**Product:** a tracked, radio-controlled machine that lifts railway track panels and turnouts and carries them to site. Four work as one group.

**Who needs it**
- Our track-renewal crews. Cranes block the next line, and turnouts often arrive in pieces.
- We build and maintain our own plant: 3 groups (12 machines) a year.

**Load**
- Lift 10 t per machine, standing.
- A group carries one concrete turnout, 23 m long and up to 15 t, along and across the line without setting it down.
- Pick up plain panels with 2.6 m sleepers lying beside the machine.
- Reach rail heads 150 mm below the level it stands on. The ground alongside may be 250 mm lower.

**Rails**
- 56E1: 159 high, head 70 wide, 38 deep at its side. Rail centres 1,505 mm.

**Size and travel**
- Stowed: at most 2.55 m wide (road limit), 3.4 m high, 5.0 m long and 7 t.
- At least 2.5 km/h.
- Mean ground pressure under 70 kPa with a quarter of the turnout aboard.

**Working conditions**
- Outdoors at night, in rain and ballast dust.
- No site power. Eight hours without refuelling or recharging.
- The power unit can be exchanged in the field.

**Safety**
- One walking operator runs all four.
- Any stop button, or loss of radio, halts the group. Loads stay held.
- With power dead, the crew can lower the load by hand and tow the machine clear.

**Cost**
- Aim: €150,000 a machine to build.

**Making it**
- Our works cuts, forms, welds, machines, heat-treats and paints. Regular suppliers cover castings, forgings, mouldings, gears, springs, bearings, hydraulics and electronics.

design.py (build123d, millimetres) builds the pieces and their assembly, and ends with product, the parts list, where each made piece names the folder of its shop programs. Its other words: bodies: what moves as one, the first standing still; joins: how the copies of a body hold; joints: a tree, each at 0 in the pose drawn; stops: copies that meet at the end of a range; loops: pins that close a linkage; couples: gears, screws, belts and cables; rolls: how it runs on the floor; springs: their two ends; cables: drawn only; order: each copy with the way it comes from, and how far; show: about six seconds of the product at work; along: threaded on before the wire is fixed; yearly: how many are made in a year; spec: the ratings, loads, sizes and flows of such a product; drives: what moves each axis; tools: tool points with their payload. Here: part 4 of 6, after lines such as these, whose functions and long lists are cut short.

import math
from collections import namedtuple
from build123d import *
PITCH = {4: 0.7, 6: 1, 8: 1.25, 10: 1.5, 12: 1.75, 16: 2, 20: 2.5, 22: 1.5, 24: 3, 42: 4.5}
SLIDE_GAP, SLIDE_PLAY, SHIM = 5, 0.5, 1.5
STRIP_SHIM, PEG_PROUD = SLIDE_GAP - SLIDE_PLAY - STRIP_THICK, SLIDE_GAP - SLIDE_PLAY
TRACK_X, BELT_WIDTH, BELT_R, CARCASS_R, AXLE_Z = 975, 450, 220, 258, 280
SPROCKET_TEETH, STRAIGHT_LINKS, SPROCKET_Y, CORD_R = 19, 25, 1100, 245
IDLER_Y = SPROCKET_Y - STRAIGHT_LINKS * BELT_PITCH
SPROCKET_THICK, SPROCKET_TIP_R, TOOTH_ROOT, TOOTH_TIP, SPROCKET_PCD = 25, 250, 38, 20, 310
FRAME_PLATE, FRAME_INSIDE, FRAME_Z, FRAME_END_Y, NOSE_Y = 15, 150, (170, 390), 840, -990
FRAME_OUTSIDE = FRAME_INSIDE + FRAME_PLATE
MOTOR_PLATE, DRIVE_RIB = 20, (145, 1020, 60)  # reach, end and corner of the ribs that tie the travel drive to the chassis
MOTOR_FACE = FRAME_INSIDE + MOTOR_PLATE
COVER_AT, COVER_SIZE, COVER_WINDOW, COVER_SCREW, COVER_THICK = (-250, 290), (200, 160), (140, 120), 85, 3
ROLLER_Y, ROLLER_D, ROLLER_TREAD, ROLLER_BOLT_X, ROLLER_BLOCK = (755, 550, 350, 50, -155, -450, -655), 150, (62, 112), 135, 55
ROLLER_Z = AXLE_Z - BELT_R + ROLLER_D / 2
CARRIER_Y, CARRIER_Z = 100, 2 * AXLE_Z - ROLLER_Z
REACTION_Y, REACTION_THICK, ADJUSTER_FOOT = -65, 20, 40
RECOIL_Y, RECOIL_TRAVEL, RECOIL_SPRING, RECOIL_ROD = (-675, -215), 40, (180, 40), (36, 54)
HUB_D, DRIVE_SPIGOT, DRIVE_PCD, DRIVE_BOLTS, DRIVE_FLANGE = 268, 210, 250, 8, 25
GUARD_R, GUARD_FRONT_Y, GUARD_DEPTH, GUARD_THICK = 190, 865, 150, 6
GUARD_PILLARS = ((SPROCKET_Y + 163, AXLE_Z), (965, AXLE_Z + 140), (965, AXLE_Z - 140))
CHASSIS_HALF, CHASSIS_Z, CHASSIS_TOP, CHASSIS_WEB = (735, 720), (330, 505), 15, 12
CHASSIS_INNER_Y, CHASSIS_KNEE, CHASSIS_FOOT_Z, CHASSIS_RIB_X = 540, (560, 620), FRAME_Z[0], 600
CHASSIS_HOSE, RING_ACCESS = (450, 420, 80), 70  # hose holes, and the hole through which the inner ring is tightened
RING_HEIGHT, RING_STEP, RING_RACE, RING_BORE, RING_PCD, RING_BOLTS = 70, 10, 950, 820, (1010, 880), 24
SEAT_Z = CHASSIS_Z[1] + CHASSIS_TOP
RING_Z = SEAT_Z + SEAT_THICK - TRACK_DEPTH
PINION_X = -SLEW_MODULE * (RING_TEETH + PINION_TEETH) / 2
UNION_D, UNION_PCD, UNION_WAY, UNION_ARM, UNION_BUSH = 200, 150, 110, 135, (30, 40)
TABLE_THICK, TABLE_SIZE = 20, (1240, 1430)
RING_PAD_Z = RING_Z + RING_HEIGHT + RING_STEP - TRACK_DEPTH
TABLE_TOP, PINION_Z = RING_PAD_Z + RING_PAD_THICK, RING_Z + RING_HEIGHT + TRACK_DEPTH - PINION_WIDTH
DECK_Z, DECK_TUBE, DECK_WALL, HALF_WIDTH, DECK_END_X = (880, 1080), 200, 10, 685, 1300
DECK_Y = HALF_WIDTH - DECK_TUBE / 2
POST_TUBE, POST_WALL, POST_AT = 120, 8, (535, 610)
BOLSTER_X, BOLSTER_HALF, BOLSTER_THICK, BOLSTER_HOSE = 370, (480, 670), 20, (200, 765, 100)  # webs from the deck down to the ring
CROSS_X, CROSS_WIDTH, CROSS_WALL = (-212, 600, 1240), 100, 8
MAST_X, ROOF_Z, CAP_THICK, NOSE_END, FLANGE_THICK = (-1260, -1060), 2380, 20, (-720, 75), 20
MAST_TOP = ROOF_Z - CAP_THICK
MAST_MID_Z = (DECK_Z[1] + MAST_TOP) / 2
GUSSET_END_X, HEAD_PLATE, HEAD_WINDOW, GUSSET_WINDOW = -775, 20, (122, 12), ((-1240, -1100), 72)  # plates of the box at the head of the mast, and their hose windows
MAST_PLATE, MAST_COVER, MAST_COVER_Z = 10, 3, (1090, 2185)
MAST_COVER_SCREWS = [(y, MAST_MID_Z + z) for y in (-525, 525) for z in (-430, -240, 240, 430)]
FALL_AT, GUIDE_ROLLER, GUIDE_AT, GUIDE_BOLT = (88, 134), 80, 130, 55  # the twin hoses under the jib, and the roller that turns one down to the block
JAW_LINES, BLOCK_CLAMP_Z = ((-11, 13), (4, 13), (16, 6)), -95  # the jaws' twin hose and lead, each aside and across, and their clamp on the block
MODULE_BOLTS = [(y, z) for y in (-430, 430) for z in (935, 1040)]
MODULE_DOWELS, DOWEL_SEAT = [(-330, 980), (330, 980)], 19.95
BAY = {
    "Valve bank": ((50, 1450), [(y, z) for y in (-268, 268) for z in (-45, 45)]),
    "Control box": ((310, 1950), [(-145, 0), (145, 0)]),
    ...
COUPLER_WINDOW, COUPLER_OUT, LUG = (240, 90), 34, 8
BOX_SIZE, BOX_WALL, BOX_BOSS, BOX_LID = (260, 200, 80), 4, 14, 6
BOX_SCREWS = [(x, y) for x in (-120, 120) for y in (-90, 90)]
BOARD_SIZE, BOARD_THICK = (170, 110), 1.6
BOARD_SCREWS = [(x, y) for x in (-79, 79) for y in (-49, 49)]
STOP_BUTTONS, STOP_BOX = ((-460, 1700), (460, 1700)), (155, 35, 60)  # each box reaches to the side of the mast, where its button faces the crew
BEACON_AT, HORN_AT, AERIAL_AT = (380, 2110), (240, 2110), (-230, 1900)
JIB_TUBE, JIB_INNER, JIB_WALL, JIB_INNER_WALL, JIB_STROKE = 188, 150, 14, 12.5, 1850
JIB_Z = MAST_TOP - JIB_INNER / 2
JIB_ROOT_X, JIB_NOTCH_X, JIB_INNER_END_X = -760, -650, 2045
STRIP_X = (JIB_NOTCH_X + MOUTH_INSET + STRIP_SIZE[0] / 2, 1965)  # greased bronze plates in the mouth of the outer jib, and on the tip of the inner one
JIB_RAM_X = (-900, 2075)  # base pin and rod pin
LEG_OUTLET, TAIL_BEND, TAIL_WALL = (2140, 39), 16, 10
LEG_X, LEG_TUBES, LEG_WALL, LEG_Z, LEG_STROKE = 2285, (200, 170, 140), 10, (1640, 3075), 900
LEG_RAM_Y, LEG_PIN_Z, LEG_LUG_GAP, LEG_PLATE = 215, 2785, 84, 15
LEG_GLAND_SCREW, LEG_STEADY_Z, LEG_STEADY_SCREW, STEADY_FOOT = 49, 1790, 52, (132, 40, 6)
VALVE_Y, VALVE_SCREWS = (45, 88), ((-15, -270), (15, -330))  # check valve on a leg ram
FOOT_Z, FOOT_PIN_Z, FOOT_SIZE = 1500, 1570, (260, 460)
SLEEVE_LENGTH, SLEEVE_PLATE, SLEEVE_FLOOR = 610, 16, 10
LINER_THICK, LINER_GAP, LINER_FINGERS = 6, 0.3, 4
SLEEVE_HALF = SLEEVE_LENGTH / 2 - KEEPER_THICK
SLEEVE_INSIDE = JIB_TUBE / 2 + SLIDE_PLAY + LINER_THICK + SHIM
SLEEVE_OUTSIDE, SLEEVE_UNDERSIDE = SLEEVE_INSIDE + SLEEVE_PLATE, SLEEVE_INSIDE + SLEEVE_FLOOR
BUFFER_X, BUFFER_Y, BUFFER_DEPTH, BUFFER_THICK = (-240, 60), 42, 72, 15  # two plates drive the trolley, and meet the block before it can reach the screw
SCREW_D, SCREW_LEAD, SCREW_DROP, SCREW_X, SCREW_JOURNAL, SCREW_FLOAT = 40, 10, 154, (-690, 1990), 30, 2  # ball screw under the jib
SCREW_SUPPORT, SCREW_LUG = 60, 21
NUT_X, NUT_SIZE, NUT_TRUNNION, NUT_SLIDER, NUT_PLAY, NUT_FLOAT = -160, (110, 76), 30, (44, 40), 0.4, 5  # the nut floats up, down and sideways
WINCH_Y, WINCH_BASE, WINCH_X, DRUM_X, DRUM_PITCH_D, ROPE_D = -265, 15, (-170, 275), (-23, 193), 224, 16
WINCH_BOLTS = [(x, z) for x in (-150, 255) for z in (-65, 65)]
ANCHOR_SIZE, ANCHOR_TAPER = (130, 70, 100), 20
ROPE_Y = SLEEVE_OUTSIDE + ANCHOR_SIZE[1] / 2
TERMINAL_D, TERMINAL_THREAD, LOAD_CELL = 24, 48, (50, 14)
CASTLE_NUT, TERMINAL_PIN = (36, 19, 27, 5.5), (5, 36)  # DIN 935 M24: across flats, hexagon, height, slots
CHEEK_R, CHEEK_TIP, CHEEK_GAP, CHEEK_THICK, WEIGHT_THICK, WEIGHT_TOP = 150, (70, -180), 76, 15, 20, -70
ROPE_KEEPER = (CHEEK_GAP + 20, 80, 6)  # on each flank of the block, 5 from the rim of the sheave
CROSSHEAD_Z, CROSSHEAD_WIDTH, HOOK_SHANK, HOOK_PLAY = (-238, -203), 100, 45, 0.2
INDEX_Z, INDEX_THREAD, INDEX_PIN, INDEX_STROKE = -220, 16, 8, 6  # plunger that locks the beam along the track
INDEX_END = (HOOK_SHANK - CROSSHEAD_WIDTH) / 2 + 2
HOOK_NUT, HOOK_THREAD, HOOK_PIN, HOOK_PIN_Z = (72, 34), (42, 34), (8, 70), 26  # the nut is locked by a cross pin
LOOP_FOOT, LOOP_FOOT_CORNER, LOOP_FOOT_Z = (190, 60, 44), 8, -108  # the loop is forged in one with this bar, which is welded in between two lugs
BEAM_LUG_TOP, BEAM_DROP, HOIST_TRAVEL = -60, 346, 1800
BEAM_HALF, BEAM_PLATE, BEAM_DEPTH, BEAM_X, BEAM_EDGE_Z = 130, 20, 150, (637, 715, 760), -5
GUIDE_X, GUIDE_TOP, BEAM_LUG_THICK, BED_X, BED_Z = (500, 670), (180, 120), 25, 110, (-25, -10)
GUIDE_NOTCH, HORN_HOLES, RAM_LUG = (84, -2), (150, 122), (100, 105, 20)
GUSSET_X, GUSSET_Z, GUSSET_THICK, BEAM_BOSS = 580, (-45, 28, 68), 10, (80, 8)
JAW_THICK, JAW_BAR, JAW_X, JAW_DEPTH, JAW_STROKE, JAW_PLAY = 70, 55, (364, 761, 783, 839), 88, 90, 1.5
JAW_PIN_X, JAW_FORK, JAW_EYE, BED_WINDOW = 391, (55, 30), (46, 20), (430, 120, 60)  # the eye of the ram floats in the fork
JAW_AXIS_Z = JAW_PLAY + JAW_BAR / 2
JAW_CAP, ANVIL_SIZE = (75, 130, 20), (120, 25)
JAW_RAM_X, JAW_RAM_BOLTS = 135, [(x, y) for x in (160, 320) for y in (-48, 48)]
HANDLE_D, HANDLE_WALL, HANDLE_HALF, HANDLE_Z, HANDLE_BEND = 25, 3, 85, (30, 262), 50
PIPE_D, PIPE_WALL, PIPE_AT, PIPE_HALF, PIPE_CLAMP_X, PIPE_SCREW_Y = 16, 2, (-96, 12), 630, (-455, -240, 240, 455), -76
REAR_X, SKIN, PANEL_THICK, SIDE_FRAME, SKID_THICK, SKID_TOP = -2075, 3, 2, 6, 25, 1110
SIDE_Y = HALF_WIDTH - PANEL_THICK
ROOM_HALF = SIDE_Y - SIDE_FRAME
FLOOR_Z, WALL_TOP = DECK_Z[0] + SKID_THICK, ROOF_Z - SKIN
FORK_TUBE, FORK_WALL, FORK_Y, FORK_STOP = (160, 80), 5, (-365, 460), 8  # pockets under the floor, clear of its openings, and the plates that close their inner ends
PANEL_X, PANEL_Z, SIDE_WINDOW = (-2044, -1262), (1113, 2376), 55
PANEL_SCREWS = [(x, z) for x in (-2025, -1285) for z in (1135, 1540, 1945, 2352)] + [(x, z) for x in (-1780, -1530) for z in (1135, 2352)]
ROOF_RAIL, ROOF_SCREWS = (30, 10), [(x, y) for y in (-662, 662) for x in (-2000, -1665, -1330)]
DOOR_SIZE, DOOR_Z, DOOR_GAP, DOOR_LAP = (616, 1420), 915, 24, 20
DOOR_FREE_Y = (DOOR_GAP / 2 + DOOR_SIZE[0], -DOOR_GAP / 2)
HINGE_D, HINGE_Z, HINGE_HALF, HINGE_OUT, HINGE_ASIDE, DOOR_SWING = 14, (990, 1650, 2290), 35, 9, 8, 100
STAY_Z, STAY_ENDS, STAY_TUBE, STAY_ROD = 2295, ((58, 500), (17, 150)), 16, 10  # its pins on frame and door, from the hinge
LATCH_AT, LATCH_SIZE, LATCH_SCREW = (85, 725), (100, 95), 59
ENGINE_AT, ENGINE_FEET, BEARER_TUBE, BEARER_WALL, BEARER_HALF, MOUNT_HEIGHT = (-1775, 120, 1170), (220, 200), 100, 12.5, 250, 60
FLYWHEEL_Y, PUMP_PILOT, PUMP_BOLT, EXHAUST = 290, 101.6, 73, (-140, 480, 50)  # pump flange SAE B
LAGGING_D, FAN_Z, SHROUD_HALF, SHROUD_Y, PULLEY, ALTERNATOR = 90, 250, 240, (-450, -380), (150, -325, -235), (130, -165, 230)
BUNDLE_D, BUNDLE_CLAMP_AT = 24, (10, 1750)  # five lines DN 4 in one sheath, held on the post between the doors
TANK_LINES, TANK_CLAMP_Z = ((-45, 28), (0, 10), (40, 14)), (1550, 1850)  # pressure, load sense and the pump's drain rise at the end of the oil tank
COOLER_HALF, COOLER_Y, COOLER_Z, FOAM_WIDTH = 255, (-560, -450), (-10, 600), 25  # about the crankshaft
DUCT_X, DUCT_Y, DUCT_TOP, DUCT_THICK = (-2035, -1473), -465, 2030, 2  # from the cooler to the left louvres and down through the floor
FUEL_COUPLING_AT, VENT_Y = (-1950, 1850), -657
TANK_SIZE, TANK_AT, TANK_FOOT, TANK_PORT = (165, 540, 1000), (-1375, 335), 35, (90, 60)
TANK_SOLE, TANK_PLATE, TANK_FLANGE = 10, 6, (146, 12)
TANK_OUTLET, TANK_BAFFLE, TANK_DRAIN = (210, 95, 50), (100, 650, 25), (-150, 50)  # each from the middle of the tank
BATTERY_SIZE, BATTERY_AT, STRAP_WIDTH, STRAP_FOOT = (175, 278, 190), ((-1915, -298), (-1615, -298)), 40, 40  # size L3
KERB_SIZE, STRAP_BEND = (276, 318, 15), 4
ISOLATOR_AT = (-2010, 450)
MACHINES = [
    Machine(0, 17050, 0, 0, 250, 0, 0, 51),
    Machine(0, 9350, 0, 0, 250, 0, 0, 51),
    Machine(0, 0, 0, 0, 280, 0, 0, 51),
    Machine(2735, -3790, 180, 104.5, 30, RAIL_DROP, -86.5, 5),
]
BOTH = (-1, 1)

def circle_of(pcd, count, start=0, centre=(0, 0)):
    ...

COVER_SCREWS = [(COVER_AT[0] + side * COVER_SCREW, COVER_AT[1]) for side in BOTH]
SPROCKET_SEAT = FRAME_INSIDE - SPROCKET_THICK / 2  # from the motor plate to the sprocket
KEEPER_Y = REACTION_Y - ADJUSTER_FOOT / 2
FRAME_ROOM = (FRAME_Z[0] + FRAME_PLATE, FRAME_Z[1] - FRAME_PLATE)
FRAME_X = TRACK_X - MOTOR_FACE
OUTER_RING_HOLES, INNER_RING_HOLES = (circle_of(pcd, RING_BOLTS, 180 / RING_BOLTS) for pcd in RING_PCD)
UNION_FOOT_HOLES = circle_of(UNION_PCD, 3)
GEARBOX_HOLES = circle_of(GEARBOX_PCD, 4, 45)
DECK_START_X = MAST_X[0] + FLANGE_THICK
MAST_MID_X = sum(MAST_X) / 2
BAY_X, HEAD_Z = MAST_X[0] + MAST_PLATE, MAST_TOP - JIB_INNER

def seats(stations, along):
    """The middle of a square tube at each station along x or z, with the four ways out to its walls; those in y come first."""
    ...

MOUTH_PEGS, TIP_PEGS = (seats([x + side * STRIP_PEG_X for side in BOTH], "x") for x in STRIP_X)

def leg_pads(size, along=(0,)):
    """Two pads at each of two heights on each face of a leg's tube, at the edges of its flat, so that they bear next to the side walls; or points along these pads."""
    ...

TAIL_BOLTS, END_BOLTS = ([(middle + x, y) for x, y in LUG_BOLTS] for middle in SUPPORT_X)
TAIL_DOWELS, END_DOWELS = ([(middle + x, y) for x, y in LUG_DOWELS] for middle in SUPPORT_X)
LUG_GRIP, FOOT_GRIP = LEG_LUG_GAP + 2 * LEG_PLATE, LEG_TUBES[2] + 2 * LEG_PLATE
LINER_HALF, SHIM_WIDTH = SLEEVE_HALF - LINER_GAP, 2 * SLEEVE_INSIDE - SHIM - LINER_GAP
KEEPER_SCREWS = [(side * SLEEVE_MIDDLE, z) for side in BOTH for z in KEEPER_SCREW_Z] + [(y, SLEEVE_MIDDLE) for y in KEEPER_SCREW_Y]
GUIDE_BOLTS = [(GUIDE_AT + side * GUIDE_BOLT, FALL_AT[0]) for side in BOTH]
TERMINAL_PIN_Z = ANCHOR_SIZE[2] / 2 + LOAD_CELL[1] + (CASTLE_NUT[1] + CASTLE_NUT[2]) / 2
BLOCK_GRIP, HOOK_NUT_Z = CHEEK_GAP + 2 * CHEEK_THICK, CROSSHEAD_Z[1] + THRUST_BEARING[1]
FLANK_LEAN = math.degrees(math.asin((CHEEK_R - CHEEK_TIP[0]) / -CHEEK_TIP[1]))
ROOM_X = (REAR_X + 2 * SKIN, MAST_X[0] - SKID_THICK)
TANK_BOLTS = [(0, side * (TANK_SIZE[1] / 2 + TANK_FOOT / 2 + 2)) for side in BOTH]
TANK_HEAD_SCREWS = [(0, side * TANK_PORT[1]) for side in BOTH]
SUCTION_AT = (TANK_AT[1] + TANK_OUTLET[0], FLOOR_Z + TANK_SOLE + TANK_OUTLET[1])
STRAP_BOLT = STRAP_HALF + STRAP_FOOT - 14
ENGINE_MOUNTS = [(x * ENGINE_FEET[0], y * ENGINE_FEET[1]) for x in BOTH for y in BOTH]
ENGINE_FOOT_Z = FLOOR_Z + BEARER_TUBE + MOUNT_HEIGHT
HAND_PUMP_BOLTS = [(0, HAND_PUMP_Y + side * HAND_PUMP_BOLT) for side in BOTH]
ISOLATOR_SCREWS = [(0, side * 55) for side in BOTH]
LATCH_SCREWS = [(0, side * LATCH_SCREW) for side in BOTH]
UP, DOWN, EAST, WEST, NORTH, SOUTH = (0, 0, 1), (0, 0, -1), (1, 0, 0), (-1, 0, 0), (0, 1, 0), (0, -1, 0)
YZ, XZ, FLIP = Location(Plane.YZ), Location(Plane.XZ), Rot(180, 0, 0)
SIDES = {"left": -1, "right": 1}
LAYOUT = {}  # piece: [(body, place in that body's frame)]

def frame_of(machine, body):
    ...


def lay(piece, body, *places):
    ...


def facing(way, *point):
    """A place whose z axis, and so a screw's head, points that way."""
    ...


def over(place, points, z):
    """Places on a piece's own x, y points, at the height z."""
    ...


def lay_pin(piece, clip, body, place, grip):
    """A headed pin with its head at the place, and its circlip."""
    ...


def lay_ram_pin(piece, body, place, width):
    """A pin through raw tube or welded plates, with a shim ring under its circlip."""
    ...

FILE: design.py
# ---------------------------------------------------------------- tracks
for hand, side in SIDES.items():
    middle = side * TRACK_X
    upright = lambda near, far: Pos(min(middle + side * near, middle + side * far), 0) * YZ  # a plate between two distances outward
    outward = (side, 0, 0)
    inward = (-side, 0, 0)
    drive = facing(outward, middle - side * FRAME_INSIDE, SPROCKET_Y, AXLE_Z)
    lid = MOTOR_FACE + GUARD_DEPTH
    lay("Roller plate", "chassis", Pos(middle, 0, FRAME_Z[0]))
    lay("Frame top", "chassis", Pos(middle, 0, FRAME_ROOM[1]))
    lay("Outer side plate", "chassis", upright(FRAME_INSIDE, FRAME_OUTSIDE))
    lay("Motor side plate", "chassis", upright(-MOTOR_FACE, -FRAME_INSIDE))
    lay("Drive rib", "chassis", *(Pos(side * FRAME_X, 0, z + FRAME_PLATE / 2) * Rot(0, 90 + 90 * side, 0) * Pos(0, 0, -FRAME_PLATE / 2) for z in (FRAME_Z[0], FRAME_ROOM[1])))
    lay("Frame end", "chassis", facing(NORTH, middle, FRAME_END_Y - FRAME_PLATE, AXLE_Z))
    lay("Reaction plate", "chassis", facing(NORTH, middle, REACTION_Y, AXLE_Z))
    lay("Guard band", "chassis", Pos(0, SPROCKET_Y, AXLE_Z) * upright(-lid, -MOTOR_FACE))
    lay("Guard pillar", "chassis", *(facing(inward, side * FRAME_X, y, z) for y, z in GUARD_PILLARS))
    lay("Guard lid", "chassis", upright(-lid - GUARD_THICK, -lid))
    lay("Guard bolt", "chassis", *(facing(inward, middle - side * (lid + GUARD_THICK), y, z) for y, z in GUARD_PILLARS))
    lay("Oval cover", "chassis", facing(outward, middle + side * FRAME_OUTSIDE, *COVER_AT))
    lay("Cover bolt", "chassis", *(facing(outward, middle + side * (FRAME_OUTSIDE + COVER_THICK), y, z) for y, z in COVER_SCREWS))
    lay("Travel motor", "chassis", drive)
    lay("Travel motor bolt", "chassis", *over(drive * FLIP, circle_of(DRIVE_PCD, DRIVE_BOLTS, 22.5), MOTOR_PLATE))
    lay("Travel hub", f"{hand} sprocket", drive)
    lay("Sprocket", f"{hand} sprocket", drive * Pos(0, 0, SPROCKET_SEAT))
    lay("Sprocket bolt", f"{hand} sprocket", *over(drive, circle_of(SPROCKET_PCD, DRIVE_BOLTS), SPROCKET_SEAT + SPROCKET_THICK))
    lay("Track belt", "chassis", Pos(middle, 0))
    lay("Idler", f"{hand} idler", Pos(middle, IDLER_Y, AXLE_Z))
    lay("Idler yoke", f"{hand} idler yoke", Pos(middle, IDLER_Y, AXLE_Z))
    lay("Track adjuster", "chassis", Pos(middle, 0, AXLE_Z))
    lay("Recoil spring", f"{hand} idler yoke", facing(SOUTH, middle, RECOIL_Y[1], AXLE_Z))  # it is squeezed between yoke and adjuster
    lay("Adjuster bolt", "chassis", Pos(middle, KEEPER_Y, FRAME_Z[1]))
    for k, y in enumerate(ROLLER_Y):
        lay("Roller shaft", "chassis", Pos(middle, y, ROLLER_Z))
        lay("Track roller", f"{hand} roller {k + 1}", Pos(middle, y, ROLLER_Z))
        lay("Roller bolt", "chassis", *(facing(DOWN, middle + end * ROLLER_BOLT_X, y, FRAME_Z[0] - ROLLER_BLOCK) for end in BOTH))
    lay("Carrier bracket", "chassis", Pos(middle, CARRIER_Y, CARRIER_Z) * FLIP)
    lay("Carrier roller", f"{hand} carrier roller", Pos(middle, CARRIER_Y, CARRIER_Z))
    lay("Carrier bolt", "chassis", *(Pos(middle + end * ROLLER_BOLT_X, CARRIER_Y, FRAME_Z[1] + ROLLER_BLOCK) for end in BOTH))

# ---------------------------------------------------------------- chassis and slew
WEBS = ("Hose web", "Chassis web")
for web, turn in zip(WEBS, (Rot(0, 0, 0), Rot(0, 0, 180))):
    lay(web, "chassis", *(turn * Pos(0, y) * XZ for y in (CHASSIS_INNER_Y + CHASSIS_WEB, CHASSIS_HALF[1])))
    lay("Chassis sole", "chassis", turn * Pos(0, CHASSIS_HALF[1] - CHASSIS_WEB) * XZ)
    lay("Chassis rib", "chassis", turn * Pos(CHASSIS_RIB_X, 0) * YZ)
lay("Web grommet", "chassis", *(facing(way, side * CHASSIS_HOSE[0], y, CHASSIS_HOSE[1]) for way, y in ((SOUTH, CHASSIS_INNER_Y), (NORTH, CHASSIS_HALF[1])) for side in BOTH))
lay("Chassis top", "chassis", Pos(0, 0, CHASSIS_Z[1]))
lay("Ring seat", "chassis", Pos(0, 0, SEAT_Z))
lay("Geared ring", "chassis", Pos(0, 0, RING_Z))
lay("Geared ring bolt", "chassis", *(facing(DOWN, x, y, CHASSIS_Z[1]) for x, y in OUTER_RING_HOLES))
lay("Union spindle", "chassis", Pos(0, 0, SEAT_Z))
lay("Union foot bolt", "chassis", *(facing(DOWN, x, y, CHASSIS_Z[1]) for x, y in UNION_FOOT_HOLES))
lay("Inner ring", "upper", Pos(0, 0, RING_Z))
lay("Inner ring bolt", "upper", *(facing(DOWN, x, y, RING_Z + RING_STEP) for x, y in INNER_RING_HOLES))
lay("Union barrel", "upper", Pos(0, 0, SEAT_Z))
lay("Union bush", "upper", Pos(UNION_ARM, 0, TABLE_TOP))
lay("Union arm bolt", "upper", Pos(UNION_ARM, 0, TABLE_TOP + UNION_BUSH[1]))
lay("Slew gearbox", "upper", Pos(PINION_X, 0, TABLE_TOP))
lay("Gearbox bolt", "upper", *over(Pos(PINION_X, 0), GEARBOX_HOLES, TABLE_TOP + 20))
lay("Slew shaft", "pinion", Pos(0, 0, PINION_Z))
lay("Slew pinion", "pinion", Pos(0, 0, PINION_Z))
lay("Pinion circlip", "pinion", Pos(0, 0, PINION_Z - 0.05) * FLIP)

# ---------------------------------------------------------------- deck and mast
DECK_MID = sum(DECK_Z) / 2
COVER_X = MAST_X[1] + MAST_COVER
IN_BAY = {unit: Pos(BAY_X, *at) * YZ for unit, (at, _) in BAY.items()}
lay("Turntable", "upper", Pos(0, 0, TABLE_TOP - TABLE_THICK))
lay("Ring pad", "upper", Pos(0, 0, RING_PAD_Z))
for side in BOTH:
    lay("Deck post", "upper", *(Pos(end * POST_AT[0], side * POST_AT[1], TABLE_TOP) * Rot(0, 0, -90 * side) for end in BOTH))
    lay("Bolster web", "upper", Pos(side * BOLSTER_X - BOLSTER_THICK / 2, 0) * YZ)
    lay("Deck beam", "upper", Pos(DECK_START_X, side * DECK_Y, DECK_MID))
    lay("Deck cap", "upper", Pos(DECK_END_X, side * DECK_Y, DECK_MID) * YZ)
    lay("Mast post", "upper", Pos(MAST_MID_X, side * DECK_Y, MAST_MID_Z) * Rot(90 + 90 * side, 0, 0))
lay("Cross member", "upper", *(Pos(x, 0, DECK_MID) for x in CROSS_X))
lay("Module flange", "upper", Pos(MAST_X[0], 0) * YZ)
lay("Head plate", "upper", Pos(MAST_X[1] - HEAD_PLATE, 0) * YZ)
lay("Mast cap", "upper", Pos(0, 0, MAST_TOP))
lay("Jib gusset", "upper", Pos(0, 0, HEAD_Z - HEAD_PLATE))
lay("Mast plate", "upper", Pos(MAST_X[0], 0) * YZ)
lay("Inner jib", "upper", Pos(0, 0, JIB_Z))
for unit, (_, screws) in BAY.items():
    lay(unit, "upper", IN_BAY[unit])
    lay("Unit bolt", "upper", *over(IN_BAY[unit], screws, LUG))
lay("Control board", "upper", IN_BAY["Control box"] * Pos(0, 0, BOX_WALL + BOX_BOSS))
lay("Board screw", "upper", *over(IN_BAY["Control box"], BOARD_SCREWS, BOX_WALL + BOX_BOSS + BOARD_THICK))
lay("Control box lid", "upper", IN_BAY["Control box"] * Pos(0, 0, BOX_SIZE[2]))
lay("Lid screw", "upper", *over(IN_BAY["Control box"], BOX_SCREWS, BOX_SIZE[2] + BOX_LID))
lay("Mast cover", "upper", Pos(MAST_X[1], 0) * YZ)
lay("Mast cover screw", "upper", *(facing(EAST, COVER_X, y, z) for y, z in MAST_COVER_SCREWS))
for device, points in (("Stop button", STOP_BUTTONS), ("Beacon", [BEACON_AT]), ("Horn", [HORN_AT]), ("Aerial", [AERIAL_AT])):
    lay(device, "upper", *(facing(EAST, COVER_X, y, z) * Rot(0, 0, 180 * (y < 0)) for y, z in points))
    lay("Panel nut", "upper", *(facing(WEST, MAST_X[1], y, z) for y, z in points))

# ---------------------------------------------------------------- jib and leg
JIB_AXIS, SCREW_AXIS, LEG_AXIS = Pos(0, 0, JIB_Z), Pos(0, 0, JIB_Z - SCREW_DROP), Pos(LEG_X, 0)
for body, size in (("middle leg", LEG_TUBES[1]), ("foot", LEG_TUBES[2])):
    for piece, out in (("Pad shim", 0), ("Slide pad", SHIM)):
        lay(piece, body, *(LEG_AXIS * facing(way, *(middle + way * (size / 2 + out))) for middle, way in leg_pads(size)))
for body, x, pegs, wall, inward in (("upper", STRIP_X[1], TIP_PEGS, JIB_INNER / 2, 1), ("jib", STRIP_X[0], MOUTH_PEGS, JIB_TUBE / 2 - JIB_WALL, -1)):
    for piece, out in (("Strip shim", 0), ("Wear strip", STRIP_SHIM)):
        lay(piece, body, *(JIB_AXIS * facing(way * inward, *(middle + way * (wall + inward * out))) for middle, way in seats([x], "x")))
    lay("Strip peg", body, *(JIB_AXIS * facing(way * inward, *(middle + way * wall)) for middle, way in pegs))
lay("Jib ram barrel", "upper", JIB_AXIS * Pos(JIB_RAM_X[0], 0))
lay("Jib ram rod", "jib", JIB_AXIS * Pos(JIB_RAM_X[0], 0))
lay_ram_pin("Jib base pin", "upper", facing(SOUTH, JIB_RAM_X[0], -JIB_INNER / 2, JIB_Z), JIB_INNER)
lay_ram_pin("Jib rod pin", "jib", Pos(JIB_RAM_X[1], 0, JIB_Z + JIB_TUBE / 2), JIB_TUBE)
lay("Outer jib", "jib", JIB_AXIS)
lay("Jib tail", "jib", JIB_AXIS * Pos(JIB_ROOT_X, 0) * YZ)
lay("Hose grommet", "jib", facing(NORTH, LEG_OUTLET[0], JIB_TUBE / 2, JIB_Z + LEG_OUTLET[1]))
lay("Screw end bearing", "jib", SCREW_AXIS)
lay("Trolley motor", "jib", SCREW_AXIS)
lay("Lead screw", "lead screw", SCREW_AXIS)
lay("Support bolt", "jib", *(facing(DOWN, x, y, JIB_Z - JIB_TUBE / 2 - SCREW_LUG) for x, y in TAIL_BOLTS + END_BOLTS))
lay("Thrust dowel", "jib", *over(JIB_AXIS, TAIL_DOWELS + END_DOWELS, -JIB_TUBE / 2 - SCREW_LUG))
lay("Outer leg", "jib", LEG_AXIS)
lay("Middle leg", "middle leg", LEG_AXIS)
lay("Leg collar", "middle leg", LEG_AXIS * Pos(0, 0, LEG_Z[0] - LEG_PLATE))
lay("Inner leg", "foot", LEG_AXIS)
lay("Foot sole", "foot", LEG_AXIS * Pos(0, 0, FOOT_Z))
for side in BOTH:
    half = LEG_AXIS * Rot(0, 0, 90 - 90 * side)
    ram = half * Pos(0, LEG_RAM_Y, LEG_PIN_Z)
    lay("Leg lug", "jib", *(half * Pos(x, 0) * YZ for x in (-LUG_GRIP / 2, LEG_LUG_GAP / 2)))
    lay("Foot cheek", "foot", half * Pos(LEG_TUBES[2] / 2, 0, FOOT_PIN_Z) * YZ)
    lay("Leg ram barrel", "jib", ram)
    lay("Leg ram valve", "jib", ram)
    lay("Valve screw", "jib", *(ram * facing(NORTH, x, VALVE_Y[1], z) for x, z in VALVE_SCREWS))
    lay("Leg ram stage", "middle leg", ram)
    lay("Leg ram rod", "foot", ram)
    lay("Steady shim", "jib", half * facing(NORTH, 0, LEG_TUBES[0] / 2, LEG_STEADY_Z))
    lay("Steady bolt", "jib", *(half * facing(NORTH, end * LEG_STEADY_SCREW, LEG_TUBES[0] / 2 + SHIM + STEADY_FOOT[2], LEG_STEADY_Z) for end in BOTH))
    lay("Gland bolt", "middle leg", *(half * Pos(end * LEG_GLAND_SCREW, LEG_RAM_Y, LEG_Z[0] + LUG) for end in BOTH))
    lay_ram_pin("Leg top pin", "jib", facing(WEST, LEG_X - LUG_GRIP / 2, side * LEG_RAM_Y, LEG_PIN_Z), LUG_GRIP)
    lay_ram_pin("Foot pin", "foot", facing(WEST, LEG_X - FOOT_GRIP / 2, side * LEG_RAM_Y, FOOT_PIN_Z), FOOT_GRIP)

# ---------------------------------------------------------------- trolley and hook block
lay("Trolley top", "trolley", facing(DOWN, 0, 0, SLEEVE_OUTSIDE))
lay("Trolley bottom", "trolley", facing(UP, 0, 0, -SLEEVE_UNDERSIDE))
lay("Trolley winch side", "trolley", facing(NORTH, 0, -SLEEVE_OUTSIDE, 0))
lay("Trolley anchor side", "trolley", facing(SOUTH, 0, SLEEVE_OUTSIDE, 0))
lay("Lead nut", "trolley", Pos(NUT_X, 0, -SCREW_DROP))
for y in (-BUFFER_Y, BUFFER_Y + BUFFER_THICK):
    lay("Nut slider", "trolley", Pos(NUT_X, y, -SCREW_DROP) * XZ)
    lay("Block stop", "trolley", Pos(0, y) * XZ)
for k in range(4):
    lay("Liner shim", "trolley", Rot(90 * k, 0, 0) * Pos(0, SHIM_WIDTH / 2 - SLEEVE_INSIDE, SLEEVE_INSIDE - SHIM))
    lay("Trolley liner", "trolley", Rot(90 * k, 0, 0) * Pos(0, 0, SLEEVE_INSIDE - SHIM - LINER_THICK))
for side in BOTH:
    lay("Liner keeper", "trolley", Rot(0, 0, 90 - 90 * side) * Pos(SLEEVE_HALF, 0) * YZ)
    lay("Keeper screw", "trolley", *(facing((side, 0, 0), side * SLEEVE_LENGTH / 2, y, z) for y, z in KEEPER_SCREWS))
lay("Hose guide", "trolley", Pos(GUIDE_AT, FALL_AT[0], -SLEEVE_UNDERSIDE))
lay("Hose guide bolt", "trolley", *(facing(DOWN, x, y, -SLEEVE_UNDERSIDE - LUG) for x, y in GUIDE_BOLTS))
lay("Rope anchor", "trolley", Pos(0, ROPE_Y))
lay("Rope terminal", "trolley", Pos(0, ROPE_Y))
lay("Load cell", "trolley", Pos(0, ROPE_Y, ANCHOR_SIZE[2] / 2))
lay("Terminal nut", "trolley", Pos(0, ROPE_Y, ANCHOR_SIZE[2] / 2 + LOAD_CELL[1]))
lay("Terminal pin", "trolley", facing(EAST, -TERMINAL_PIN[1] / 2, ROPE_Y, TERMINAL_PIN_Z))
lay("Winch frame", "trolley", Pos(0, WINCH_Y))

lay("Winch motor", "trolley", Pos(0, WINCH_Y))
lay("Winch drum", "drum", Pos(0, WINCH_Y))
lay("Winch bolt", "trolley", *(facing(SOUTH, x, -SLEEVE_OUTSIDE - WINCH_BASE, z) for x, z in WINCH_BOLTS))
for turn in (Rot(0, 0, 0), Rot(0, 0, 180)):
    lay("Block cheek", "block", turn * Pos(CHEEK_GAP / 2, 0) * YZ)
    lay("Cheek weight", "block", turn * Pos(BLOCK_GRIP / 2, 0) * YZ)
    lay("Rope keeper", "block", turn * Rot(-90 - FLANK_LEAN, 0, 0) * Pos(0, ROPE_KEEPER[1] / 2, CHEEK_R))
lay("Crosshead", "block", Pos())
lay("Block hose clamp", "block", facing(EAST, BLOCK_GRIP / 2 + WEIGHT_THICK, FALL_AT[0], BLOCK_CLAMP_Z))
lay("Thrust bearing", "block", Pos(0, 0, CROSSHEAD_Z[1]))
lay("Index body", "block", facing(NORTH, 0, CROSSHEAD_WIDTH / 2, INDEX_Z))
lay("Index pin", "plunger", facing(NORTH, 0, CROSSHEAD_WIDTH / 2, INDEX_Z))
lay("Sheave", "sheave", Pos())
lay_pin("Sheave pin", "Sheave circlip", "block", facing(WEST, -BLOCK_GRIP / 2, 0, 0), BLOCK_GRIP)

# ---------------------------------------------------------------- clamp beam
lay("Hook", "beam", Pos(0, 0, BEAM_DROP))
lay("Hook catch", "beam", Pos(0, 0, BEAM_DROP))
lay("Hook nut", "hook nut", Pos(0, 0, BEAM_DROP + HOOK_NUT_Z))
lay("Hook nut pin", "hook nut", facing(NORTH, 0, -HOOK_PIN[1] / 2, BEAM_DROP + HOOK_NUT_Z + HOOK_PIN_Z))
lay("Lifting loop", "beam", Pos())
for k, turn in enumerate((Rot(0, 0, 0), Rot(0, 0, 180))):
    face = GUIDE_X[1] + BEAM_PLATE
    lay("Beam side", "beam", turn * Pos(0, BEAM_HALF) * XZ)
    lay("Lifting lug", "beam", turn * Pos(LOOP_FOOT[0] / 2, 0) * YZ)
    lay("Inner jaw guide", "beam", turn * Pos(GUIDE_X[0], 0) * YZ)
    lay("Outer jaw guide", "beam", turn * Pos(GUIDE_X[1], 0) * YZ)
    lay("Ram bed", "beam", turn * Pos(0, 0, BED_Z[0]))
    lay("Jaw cover", "beam", turn * Pos(GUIDE_X[0] + BEAM_PLATE, 0) * YZ)
    lay("Guide gusset", "beam", *(turn * Pos(GUSSET_X, 0) * Rot(0, 0, 180 * half) * Pos(-GUSSET_THICK / 2, 0) * YZ for half in (k, 1 - k)))
    lay("Beam boss", "beam", turn * facing(NORTH, 0, BEAM_HALF, -BEAM_DEPTH / 2))
    lay("Ram lug", "beam", turn * Pos(JAW_RAM_X - RAM_LUG[2], 0) * YZ)
    lay("Anvil", "beam", turn * Pos(face, 0))
    lay("Handle", "beam", turn * Pos(face + HANDLE_D / 2, 0) * Rot(0, 0, 90))
    lay("Jaw ram barrel", "beam", turn * Pos(0, 0, JAW_AXIS_Z))
    lay("Jaw ram bolt", "beam", *over(turn, JAW_RAM_BOLTS, BED_Z[1] + 15))
    lay("Jaw ram rod", f"jaw {k + 1}", Pos(0, 0, JAW_AXIS_Z))
    lay("Jaw", f"jaw {k + 1}", Pos(0, JAW_THICK / 2) * XZ)
    lay_pin("Jaw pin", "Pin circlip", f"jaw {k + 1}", Pos(JAW_PIN_X, 0, JAW_PLAY + JAW_BAR), JAW_BAR)
    lay("Jaw cap", f"jaw {k + 1}", Pos(JAW_X[3] - JAW_CAP[0] / 2, 0, JAW_PLAY + JAW_BAR))
    lay("Beam pipe", "beam", turn * facing(EAST, 0, *PIPE_AT))
    lay("Pipe elbow", "beam", *(turn * Pos(side * PIPE_HALF, *PIPE_AT) * Rot(0, 0, 90 - 90 * side) for side in BOTH))
    lay("Pipe clamp", "beam", *(turn * Pos(x, 0) for x in PIPE_CLAMP_X))
    lay("Pipe clamp screw", "beam", *(turn * Pos(x, PIPE_SCREW_Y, BED_Z[1] + 35) for x in PIPE_CLAMP_X))

# ---------------------------------------------------------------- power module
ENGINE = Pos(ENGINE_AT)
PUMP = ENGINE * Plane((0, FLYWHEEL_Y, 0), x_dir=WEST, z_dir=NORTH).location
TANK_RIM = FLOOR_Z + TANK_SOLE + TANK_SIZE[2]
TANK_TOP = TANK_RIM + TANK_PLATE + TANK_FLANGE[1]
TANKS = (("Tank shell", "Fuel filler"), ("Oil tank shell", "Return filter"))
HINGE_X = REAR_X + SKIN - HINGE_OUT
HINGE_Y = [y - DOOR_SIZE[0] - HINGE_ASIDE for y in DOOR_FREE_Y]
STAY_PINS = [[Vector(HINGE_X + dx, y + dy, STAY_Z) for dx, dy in STAY_ENDS] for y in HINGE_Y]
HAND_PUMP = Pos(ENGINE_AT[0] - ENGINE_FEET[0], ENGINE_AT[1], FLOOR_Z + BEARER_TUBE)
STAY_WAY = (STAY_PINS[0][1] - STAY_PINS[0][0]).normalized()
lay("Skid floor", "upper", Pos(0, 0, DECK_Z[0]))
lay("Fork pocket", "upper", *(Pos(ROOM_X[0], y, DECK_Z[0] - FORK_TUBE[1] / 2) for y in FORK_Y))
lay("Fork stop", "upper", *(Pos(ROOM_X[1] - FORK_STOP, y, DECK_Z[0] - FORK_TUBE[1] / 2) * YZ for y in FORK_Y))
lay("Skid front", "upper", Pos(ROOM_X[1], 0) * YZ)
lay("Front wall", "upper", Pos(MAST_X[0] - SKIN, 0) * YZ)
lay("Door frame", "upper", Pos(REAR_X + SKIN, 0, DECK_Z[0]) * Rot(0, 0, -90))
lay("Side frame", "upper", Pos(0, -ROOM_HALF) * XZ, Pos(0, SIDE_Y) * XZ)
lay("Roof rail", "upper", *(Pos(0, side * (ROOM_HALF - ROOF_RAIL[0] / 2), WALL_TOP - ROOF_RAIL[1]) for side in BOTH))
lay("Roof", "upper", Pos(0, 0, WALL_TOP))
lay("Roof screw", "upper", *over(Pos(), ROOF_SCREWS, ROOF_Z))
lay("Left panel", "upper", Pos(PANEL_X[0], -SIDE_Y, PANEL_Z[0]) * XZ)
lay("Right panel", "upper", Pos(PANEL_X[0], SIDE_Y, PANEL_Z[0]) * Rot(0, 0, 180) * XZ)
lay("Panel screw", "upper", *(facing((0, side, 0), x, side * HALF_WIDTH, z) for side in BOTH for x, z in PANEL_SCREWS))
lay("Module bolt", "upper", *(facing(EAST, DECK_START_X, y, z) for y, z in MODULE_BOLTS))
lay("Module dowel", "upper", *(facing(EAST, ROOM_X[1], y, z) for y, z in MODULE_DOWELS))
for k, y in enumerate(DOOR_FREE_Y):
    door = Plane((REAR_X + SKIN, y, DOOR_Z), x_dir=SOUTH, z_dir=WEST).location
    latch = door * Pos(*LATCH_AT)
    lay("Door", f"door {k + 1}", door)
    lay("Hinge pin", "upper", *(Pos(HINGE_X, HINGE_Y[k], z) for z in HINGE_Z))
    lay("Hinge socket", f"door {k + 1}", *(Pos(HINGE_X, HINGE_Y[k], z) for z in HINGE_Z))
    lay("Latch dish", f"door {k + 1}", latch)
    lay("Latch cam", f"latch {k + 1}", latch)
    lay("Latch screw", f"door {k + 1}", *over(latch, LATCH_SCREWS, SKIN))
    stay = Plane(STAY_PINS[k][0], x_dir=STAY_WAY, z_dir=UP).location
    lay("Stay bracket", "upper", Pos(STAY_PINS[k][0]))
    lay("Stay tube", f"stay {k + 1}", stay)
    lay("Stay rod", f"stay rod {k + 1}", stay)
    lay("Stay lug", f"door {k + 1}", Pos(STAY_PINS[k][1]))
lay("Engine bearer", "upper", *(Pos(ENGINE_AT[0] + side * ENGINE_FEET[0], ENGINE_AT[1], FLOOR_Z + BEARER_TUBE / 2) for side in BOTH))
lay("Engine mount", "upper", *over(Pos(*ENGINE_AT[:2]), ENGINE_MOUNTS, FLOOR_Z + BEARER_TUBE))
lay("Engine bolt", "upper", *over(Pos(*ENGINE_AT[:2]), ENGINE_MOUNTS, ENGINE_FOOT_Z + 15))
lay("Hand pump", "upper", HAND_PUMP)
lay("Hand pump bolt", "upper", *over(HAND_PUMP, HAND_PUMP_BOLTS, LUG))
lay("Bundle clamp", "upper", facing(EAST, ROOM_X[0], *BUNDLE_CLAMP_AT))
lay("Tank hose clamp", "upper", *(facing(NORTH, TANK_AT[0], TANK_AT[1] + TANK_SIZE[1] / 2, z) for z in TANK_CLAMP_Z))
for unit in ("Engine", "Cooler", "Fan guard", "Engine panel", "Air cleaner", "Silencer"):
    lay(unit, "upper", ENGINE)
lay("Cooler seal", "upper", Pos(0, ENGINE_AT[1] + COOLER_Y[0]) * XZ)
lay("Air duct", "upper", Pos(0, 0, FLOOR_Z))
lay("Duct lid", "upper", Pos(0, 0, DUCT_TOP))
lay("Heat shield", "upper", Pos(0, 0, FLOOR_Z))
lay("Fuel coupling", "upper", facing(NORTH, FUEL_COUPLING_AT[0], DUCT_Y, FUEL_COUPLING_AT[1]))
lay("Coupling nut", "upper", facing(SOUTH, FUEL_COUPLING_AT[0], DUCT_Y - DUCT_THICK, FUEL_COUPLING_AT[1]))
lay("Suction valve", "upper", facing(WEST, TANK_AT[0] - TANK_SIZE[0] / 2, *SUCTION_AT) * Rot(0, 0, 180))
lay("Cooling fan", "upper", ENGINE * facing(SOUTH, 0, -370, FAN_Z))
lay("Pump", "upper", PUMP)
lay("Pump bolt", "upper", *over(PUMP, [(side * PUMP_BOLT, 0) for side in BOTH], 15))
for side, (shell, head) in zip(BOTH, TANKS):
    tank = Pos(TANK_AT[0], side * TANK_AT[1])
    lay("Tank foot", "upper", tank * Pos(0, 0, FLOOR_Z))
    lay(shell, "upper", tank * Pos(0, 0, FLOOR_Z + TANK_SOLE))
    lay("Tank baffle", "upper", tank * Pos(0, TANK_BAFFLE[0], FLOOR_Z + TANK_SOLE) * XZ)
    lay("Drain plug", "upper", tank * facing(DOWN, 0, TANK_DRAIN[0], FLOOR_Z))
    lay("Tank back", "upper", tank * Pos(TANK_SIZE[0] / 2 - SKIN, 0, FLOOR_Z + TANK_SOLE) * YZ)
    lay("Tank top", "upper", tank * Pos(0, 0, TANK_RIM))
    lay("Tank flange", "upper", tank * Pos(0, 0, TANK_RIM + TANK_PLATE))
    lay(head, "upper", tank * Pos(0, 0, TANK_TOP))
    lay("Tank head bolt", "upper", *over(tank, TANK_HEAD_SCREWS, TANK_TOP + LUG))
    lay("Tank bolt", "upper", *over(tank, TANK_BOLTS, FLOOR_Z + TANK_SOLE))
for x, y in BATTERY_AT:
    lay("Battery", "upper", Pos(x, y, FLOOR_Z))
    lay("Battery kerb", "upper", Pos(x, y, FLOOR_Z))
    lay("Battery strap", "upper", Pos(x, y + STRAP_WIDTH / 2, FLOOR_Z + KERB_SIZE[2]) * XZ)
    lay("Strap bolt", "upper", *(Pos(x + side * STRAP_BOLT, y, FLOOR_Z + KERB_SIZE[2] + SKIN) for side in BOTH))
lay("Isolator", "upper", Pos(*ISOLATOR_AT, FLOOR_Z))
lay("Isolator bolt", "upper", *over(Pos(*ISOLATOR_AT), ISOLATOR_SCREWS, FLOOR_Z + LUG))


def places(piece):
    """Every copy of a piece, machine after machine."""
    return [frame_of(machine, body) * place for machine in MACHINES for body, place in LAYOUT[piece]]


def copies(piece, shape):
    return [place * shape for place in places(piece)]


# ================================================================ what each piece is
S355, DC01, S235, CRMO = "structural steel S355", "steel DC01", "mild steel S235", "alloy steel 42CrMo4"
S690 = "wear steel 450 HB"
YELLOW, BLACK, RED, GREY, ZINC = "#f2d21f paint", "#232323 paint", "#d8121a paint", "#b4b4b0 paint", "zinc steel"
DARK, CHROME, ALUMINIUM = "#45484c paint", "chrome", "aluminium"


def made(material, finish, names):
    return {name: {"folder": name.lower().replace(" ", "_"), "material": material, "finish": finish} for name in names.split(", ")}


def unit(sold_as, **parts):
    """The parts of one bought unit, each with its finish and kilograms."""
    return {name.replace("_", " "): {"bought": sold_as, "finish": finish, "grams": round(1000 * kg), **(more[0] if more else {})} for name, (finish, kg, *more) in parts.items()}


def standard(size, names, finish=ZINC):
    return {name: {"bought": size, "finish": finish} for name in names.split(", ")}


def thread(d, start, end, male=False):
    return {"male": male, "d": d, "pitch": PITCH[d], "from": list(start), "to": list(end)}


def tapped(d, points, z0, z1):
    return [thread(d, (x, y, z0), (x, y, z1)) for x, y in points]


def threads(*lists):
    return {"threads": [one for some in lists for one in some]}


RUBBER, SPRINGY = {"material": "rubber NR"}, {"material": "spring steel", "flexible": True}
PANEL_STEM = threads([thread(22, (0, 0, 0), (0, 0, -14), male=True)])
PANEL_NUT = threads([thread(22, (0, 0, 0), (0, 0, 5))])
PIECES = {
    **made(S355, BLACK, "Roller plate, Frame top, Outer side plate, Motor side plate, Drive rib, Frame end, Reaction plate, Guard band, Guard pillar, Guard lid"),
    **made(DC01, GREY, "Oval cover"),
    **made("wear steel 450 HB", GREY, "Sprocket"),
    **made(S355, YELLOW, "Chassis web, Hose web, Chassis sole, Chassis rib, Chassis top, Ring seat, Turntable, Ring pad, Deck post, Bolster web, Deck beam, Deck cap, Cross member, Module flange, Mast post, Head plate, Mast cap, Jib gusset, Mast plate"),
    **made(S690, YELLOW, "Inner jib, Outer jib, Beam side"),
    **made(S355, YELLOW, "Jib tail, Outer leg, Middle leg, Inner leg, Leg lug, Inner jaw guide, Outer jaw guide, Guide gusset, Beam boss, Ram bed, Ram lug, Lifting lug"),
    **made(S355, YELLOW, "Skid floor, Fork pocket, Fork stop, Skid front, Side frame, Roof rail, Engine bearer, Battery kerb"),
    **made(DC01, YELLOW, "Mast cover, Jaw cover, Front wall, Air duct, Duct lid, Heat shield, Door frame, Roof, Left panel, Right panel, Door"),
    **made(S355, "#77787a paint", "Leg collar, Foot sole, Foot cheek"),
    **made(S355, RED, "Trolley top, Trolley bottom, Trolley winch side, Trolley anchor side, Liner keeper, Block stop, Rope anchor, Block cheek, Cheek weight, Rope keeper, Crosshead, Jaw cap"),
    **made("wear steel 450 HB", RED, "Anvil"),
    **made(CRMO, RED, "Jaw"),
    **made(CRMO, ZINC, "Jib base pin, Jib rod pin, Leg top pin, Foot pin, Sheave pin, Jaw pin"),
    **made(CRMO, "steel", "Slew pinion"),
    **made(S235, "white paint", "Handle"),
    **made(S235, DARK, "Tank foot, Tank shell, Oil tank shell, Tank baffle, Tank back, Tank top, Tank flange"),
    **made(S235, ZINC, "Battery strap"),
    **made("stainless steel 304", "stainless steel", "Beam pipe, Pad shim, Strip shim, Liner shim, Steady shim"),
    **made("acetal (POM)", "black plastic", "Slide pad, Trolley liner"),
    **made("phosphor bronze", "bronze", "Wear strip, Strip peg"),
    **made("FR4", "green", "Control board"),
    **unit("rubber track belt 450 x 81 x 69, steel cord", Track_belt=("black rubber", 270, RUBBER)),
    **unit("hydraulic travel drive 8750 N m, two-speed piston motor 50/30 cc, planetary gearbox 50:1 with towing disconnect, multi-disc brake, encoder",
           Travel_motor=(BLACK, 42, threads(tapped(16, circle_of(DRIVE_PCD, DRIVE_BOLTS, 22.5), 0, DRIVE_FLANGE + 5))),
           Travel_hub=(BLACK, 48, threads(tapped(16, circle_of(SPROCKET_PCD, DRIVE_BOLTS), SPROCKET_SEAT, SPROCKET_SEAT - 27)))),
    **unit("idler unit 440 with grease adjuster and recoil spring, preload 73 kN", Idler=(GREY, 34), Idler_yoke=(BLACK, 25), Recoil_spring=(BLACK, 42),
           Track_adjuster=(BLACK, 26, threads(tapped(12, [(0, KEEPER_Y)], FRAME_ROOM[1] - AXLE_Z, FRAME_ROOM[1] - AXLE_Z - 24)))),
    **unit("sealed track roller 150, oil-filled bearing", Roller_shaft=(BLACK, 4), Track_roller=(GREY, 11)),
    **unit("sealed roller 150 for the upper run, oil-filled bearing", Carrier_bracket=(BLACK, 4), Carrier_roller=(BLACK, 11)),
    **unit("sealed four-point ball slewing bearing 950, external gear m6 z184",
           Geared_ring=(DARK, 120, {"material": CRMO, **threads(tapped(20, OUTER_RING_HOLES, 0, 40))}),
           Inner_ring=(DARK, 95, {"material": CRMO})),
    **unit("hydraulic slew drive 2400 N m, orbital motor 100 cc, planetary gearbox 9:1, splined shaft ISO 14 8 x 52 x 60, multi-disc brake, 24 V free-slew valve with pilot release", Slew_gearbox=(GREY, 48), Slew_shaft=("steel", 9)),
    **unit("six-way hydraulic rotary union with slip ring and absolute encoder",
           Union_spindle=("steel", 16, threads(tapped(12, UNION_FOOT_HOLES, 0, 24))), Union_barrel=(DARK, 22)),
    **unit("rubber bush 12 x 30 x 40 with steel sleeve", Union_bush=("black rubber", 0.06, RUBBER)),
    **unit("four-drum spring hose reel for twin hoses of 250 bar with lead, 6 m, swivels and slip rings", Hose_reel=(YELLOW, 38)),
    **unit("hose guide roller 80 on bracket", Hose_guide=("black plastic", 0.9)),
    **unit("eight-section load-sensing valve bank, 24 V CAN actuators, dump valve, pilot supply, two-speed valve, five shuttle valves", Valve_bank=(DARK, 45)),
    **unit("IP66 aluminium enclosure 260 x 200 with glands", Control_box=(GREY, 1.6, threads(tapped(4, BOX_SCREWS, BOX_SIZE[2], BOX_SIZE[2] - 12), tapped(4, BOARD_SCREWS, BOX_WALL + BOX_BOSS, BOX_WALL + BOX_BOSS - 12)))),
    **unit("gasketed clear lid for enclosure 260 x 200", Control_box_lid=("clear", 0.4, {"material": "PC"})),
    **unit("crane radio receiver with group link, two safety stop relays, CAN, 24 V 5 W", Radio_receiver=("black plastic", 1.1)),
    **unit("two-axis inclinometer, CAN, 24 V 1 W", Inclinometer=("black plastic", 0.2)),
    **unit("pressure filter 10 micron, 315 bar, with pressure sensor", Pressure_filter=(DARK, 7)),
    **unit("flat-face multi-coupler, four lines, five pilot lines and an eight-pole 24 V plug", Multi_coupler=(ALUMINIUM, 6)),
    **unit("emergency stop button in box, two channels, 24 V 6 A", Stop_button=("red plastic", 0.5, PANEL_STEM)),
    **unit("LED beacon 24 V 10 W", Beacon=("orange plastic", 0.3, PANEL_STEM)),
    **unit("horn 24 V 12 W", Horn=("black plastic", 0.25, PANEL_STEM)),
    **unit("panel antenna 433 MHz", Aerial=("black plastic", 0.1, PANEL_STEM)),
    **unit("panel nut M22 x 1.5", Panel_nut=("black plastic", 0.005, PANEL_NUT)),
    **unit("bulkhead nut M22 x 1.5", Coupling_nut=(ZINC, 0.015, PANEL_NUT)),
    **unit("dry-break refuelling coupling 1 inch with cap", Fuel_coupling=(ALUMINIUM, 0.6, PANEL_STEM)),
    **unit("hydraulic cylinder 63/40 x 1850 with distance tube, 250 bar, load-holding valve, position encoder", Jib_ram_barrel=(RED, 30), Jib_ram_rod=(CHROME, 23)),
    **unit("two-stage hydraulic cylinder 70/56 x 1800, 250 bar, position encoder", Leg_ram_stage=(CHROME, 9), Leg_ram_rod=(CHROME, 17),
           Leg_ram_barrel=(RED, 17, threads([thread(6, (x, VALVE_Y[0], z), (x, VALVE_Y[0] - 9, z)) for x, z in VALVE_SCREWS]))),
    **unit("rubber grommet 42 x 34 for a wall of 14", Hose_grommet=("black rubber", 0.011, {"material": "rubber EPDM"})),
    **unit("rubber grommet 80 x 72 for a wall of 12", Web_grommet=("grey rubber", 0.02, {"material": "rubber EPDM"})),
    **unit("weld-on hose clamp DIN 3015 for 13, 13 and 6", Block_hose_clamp=("black plastic", 0.15, {"material": S235})),
    **unit("weld-on hose clamp DIN 3015 for 28, 10 and 14", Tank_hose_clamp=("black plastic", 0.3, {"material": S235})),
    **unit("weld-on hose clamp DIN 3015 for 24", Bundle_clamp=("black plastic", 0.1, {"material": S235})),
    **unit("pilot-operated check valve block with pipe and pressure sensor, 250 bar", Leg_ram_valve=(ALUMINIUM, 2)),
    **unit("ball screw 40 x 10 with wipers and trunnion nut, hung in pull between two thrust bearings, orbital motor 50 cc, multi-disc brake, encoder",
           Lead_screw=("steel", 24), Lead_nut=(RED, 3), Nut_slider=("bronze", 0.14), Screw_end_bearing=(YELLOW, 3), Trolley_motor=(DARK, 14)),
    **unit("hydraulic winch 7500 N m, grooved drum 224, pressure roller, orbital motor 50 cc, planetary gearbox 75:1, multi-disc brake, drum encoder, upper limit switch", Winch_frame=(RED, 55), Winch_drum=("#b9c2c6 paint", 38), Winch_motor=(DARK, 4)),
    **unit("swaged rope terminal M24 for 16 mm rope", Rope_terminal=(ZINC, 0.8, threads([thread(TERMINAL_D, (0, 0, ANCHOR_SIZE[2] / 2 + TERMINAL_THREAD), (0, 0, ANCHOR_SIZE[2] / 2), male=True)]))),
    **unit("castle nut DIN 935 M24, class 10", Terminal_nut=(ZINC, 0.14, threads([thread(TERMINAL_D, (0, 0, 0), (0, 0, CASTLE_NUT[2]))]))),
    **unit("spring pin ISO 8752 5 x 36", Terminal_pin=("blackened steel", 0.004)),
    **unit("cylindrical roller thrust bearing 81209, 45 x 73 x 20, static rating 255 kN", Thrust_bearing=("steel", 0.3)),
    **unit("index plunger 8, M16, with rest position and sensor", Index_body=("stainless steel", 0.06, threads([thread(INDEX_THREAD, (0, 0, 0), (0, 0, INDEX_END), male=True)])), Index_pin=("black plastic", 0.04)),
    **unit("ring load cell 100 kN, CAN", Load_cell=("stainless steel", 0.15)),
    **unit("rope sheave 260 for 16 mm rope, sealed roller bearing", Sheave=(GREY, 10)),

    **unit("forged shank hook 10 t, grade 10, seat 70, shank M42", Hook=(BLACK, 7.6, threads([thread(HOOK_THREAD[0], (0, 0, HOOK_NUT_Z + HOOK_THREAD[1]), (0, 0, HOOK_NUT_Z - 1), male=True)]))),
    **unit("spring safety clip for a hook of 10 t", Hook_catch=(ZINC, 0.06)),
    **unit("spring pin ISO 8752 8 x 70", Hook_nut_pin=("blackened steel", 0.017)),
    **unit("hook nut M42 x 4.5, class 10", Hook_nut=(BLACK, 0.66, threads([thread(HOOK_THREAD[0], (0, 0, 0), (0, 0, HOOK_NUT[1]))]))),
    **unit("forged weld-on lifting loop 10 t, bar 40", Lifting_loop=(GREY, 6.5, {"material": S355})),
    **unit("hydraulic cylinder 50/28 x 90 with rod eye, 250 bar, check valve, position encoder", Jaw_ram_barrel=(RED, 5), Jaw_ram_rod=(CHROME, 1.7)),
    **unit("hydraulic elbow 16 with cutting-ring clamp", Pipe_elbow=(ZINC, 0.1)),
    **unit("pipe clamp clip 16, polypropylene", Pipe_clamp=("#3cb4a0 plastic", 0.03, {"material": "PP"})),
    **unit("weld-on lift-off hinge 70, pin half", Hinge_pin=(GREY, 0.06, {"material": S235})),
    **unit("weld-on lift-off hinge 70, socket half", Hinge_socket=(GREY, 0.05, {"material": S235})),
    **unit("recessed T-handle latch with adjustable cam", Latch_dish=("stainless steel", 0.3, threads(tapped(6, LATCH_SCREWS, 0, -LUG))), Latch_cam=("stainless steel", 0.15)),
    **unit("weld-on telescopic door stay 350, stroke 200, self-locking", Stay_bracket=(ZINC, 0.15, {"material": S235}), Stay_tube=(ZINC, 0.2), Stay_rod=(ZINC, 0.2), Stay_lug=(ZINC, 0.05, {"material": S235})),
    **unit("three-cylinder diesel power pack 42 kW with 24 V starter, alternator, cooler, fan guard, CAN monitor with shutdown, energise-to-run fuel solenoid, lagged turbocharger and lagged exhaust",
           Engine=(DARK, 175, threads([thread(12, (side * PUMP_BOLT, FLYWHEEL_Y, 0), (side * PUMP_BOLT, FLYWHEEL_Y - 24, 0)) for side in BOTH])),
           Cooler=(BLACK, 38), Cooling_fan=("black plastic", 1.5), Fan_guard=(BLACK, 3), Engine_panel=("black plastic", 1), Air_cleaner=("black plastic", 3), Silencer=("stainless steel", 18)),
    **unit("self-adhesive EPDM foam strip 25 x 35", Cooler_seal=("black rubber", 0.4, {"material": "foam"})),
    **unit("rubber engine mount 70 x 60, M12", Engine_mount=("black rubber", 0.5, threads([thread(12, (0, 0, 0), (0, 0, -14), male=True)], tapped(12, [(0, 0)], MOUNT_HEIGHT, MOUNT_HEIGHT - 20)))),
    **unit("load-sensing piston pump 45 cc, 250 bar, with power limiter set to 150 N m, SAE B flange, suction elbow DN 50", Pump=(BLACK, 23)),
    **unit("double-acting hand pump 25 cc, 160 bar, with relief valve and five-way selector", Hand_pump=(RED, 8)),
    **unit("weld-on suction valve DN 50 with strainer", Suction_valve=(DARK, 1.5, {"material": S235})),
    **unit("drain plug M16 with sealing ring", Drain_plug=(ZINC, 0.04, threads([thread(16, (0, 0, 0), (0, 0, -TANK_SOLE), male=True)]))),
    **unit("tank-top return filter with O-ring, breather, down pipe, level sensor and thermometer", Return_filter=(ALUMINIUM, 3)),
    **unit("fuel tank head with O-ring, overfill valve, roll-over vent, pick-up, return and level sensor", Fuel_filler=("black plastic", 1)),
    **unit("starter battery 12 V 70 Ah, size L3", Battery=("black plastic", 18)),
    **unit("two-pole battery isolator switch 24 V 250 A, second pole with 15 A fuse", Isolator=("red plastic", 0.5)),
    **unit("shim ring DIN 988 25 x 35 x 2", Shim_ring=("steel", 0.007)),
    **unit("circlip DIN 471 25", Pin_circlip=("blackened steel", 0.002, SPRINGY)),
    **unit("circlip DIN 471 50", Sheave_circlip=("blackened steel", 0.011, SPRINGY)),
    **unit("circlip DIN 471 60", Pinion_circlip=("blackened steel", 0.015, SPRINGY)),
    # Every screw but those in the control box is set with thread lock; from M10 up they are of class 10.9.
    **standard("ISO4017 M8x16", "Guard bolt, Cover bolt, Unit bolt, Steady bolt, Hose guide bolt, Tank head bolt, Strap bolt, Hand pump bolt"),
    **standard("ISO4017 M8x20", "Gland bolt, Tank bolt, Isolator bolt"),
    **standard("ISO4017 M10x30", "Support bolt"),
    **standard("ISO4017 M12x30", "Adjuster bolt, Union foot bolt, Jaw ram bolt, Engine bolt, Pump bolt"),
    **standard("ISO4017 M12x55", "Union arm bolt"),
    **standard("ISO4017 M12x70", "Roller bolt, Carrier bolt", "blackened steel"),
    **standard("ISO4017 M16x30", "Winch bolt"),
    **standard("ISO4017 M16x45", "Travel motor bolt, Gearbox bolt"),
    **standard("ISO4017 M16x50", "Sprocket bolt"),
    **standard("ISO4017 M20x45", "Module bolt"),
    **standard("ISO4017 M20x70", "Geared ring bolt"),
    **standard("ISO4017 M20x100", "Inner ring bolt"),
    **standard("ISO4762 M4x10", "Board screw"),
    **standard("ISO4762 M4x16", "Lid screw"),
    **standard("ISO4762 M6x45", "Pipe clamp screw"),
    **standard("ISO4762 M6x50", "Valve screw"),
    **standard("ISO7380 M6x8", "Panel screw", YELLOW),
    **standard("ISO7380 M6x10", "Latch screw", YELLOW),
    **standard("ISO7380 M6x12", "Mast cover screw, Roof screw", YELLOW),
    **standard("ISO7380 M8x20", "Keeper screw", RED),
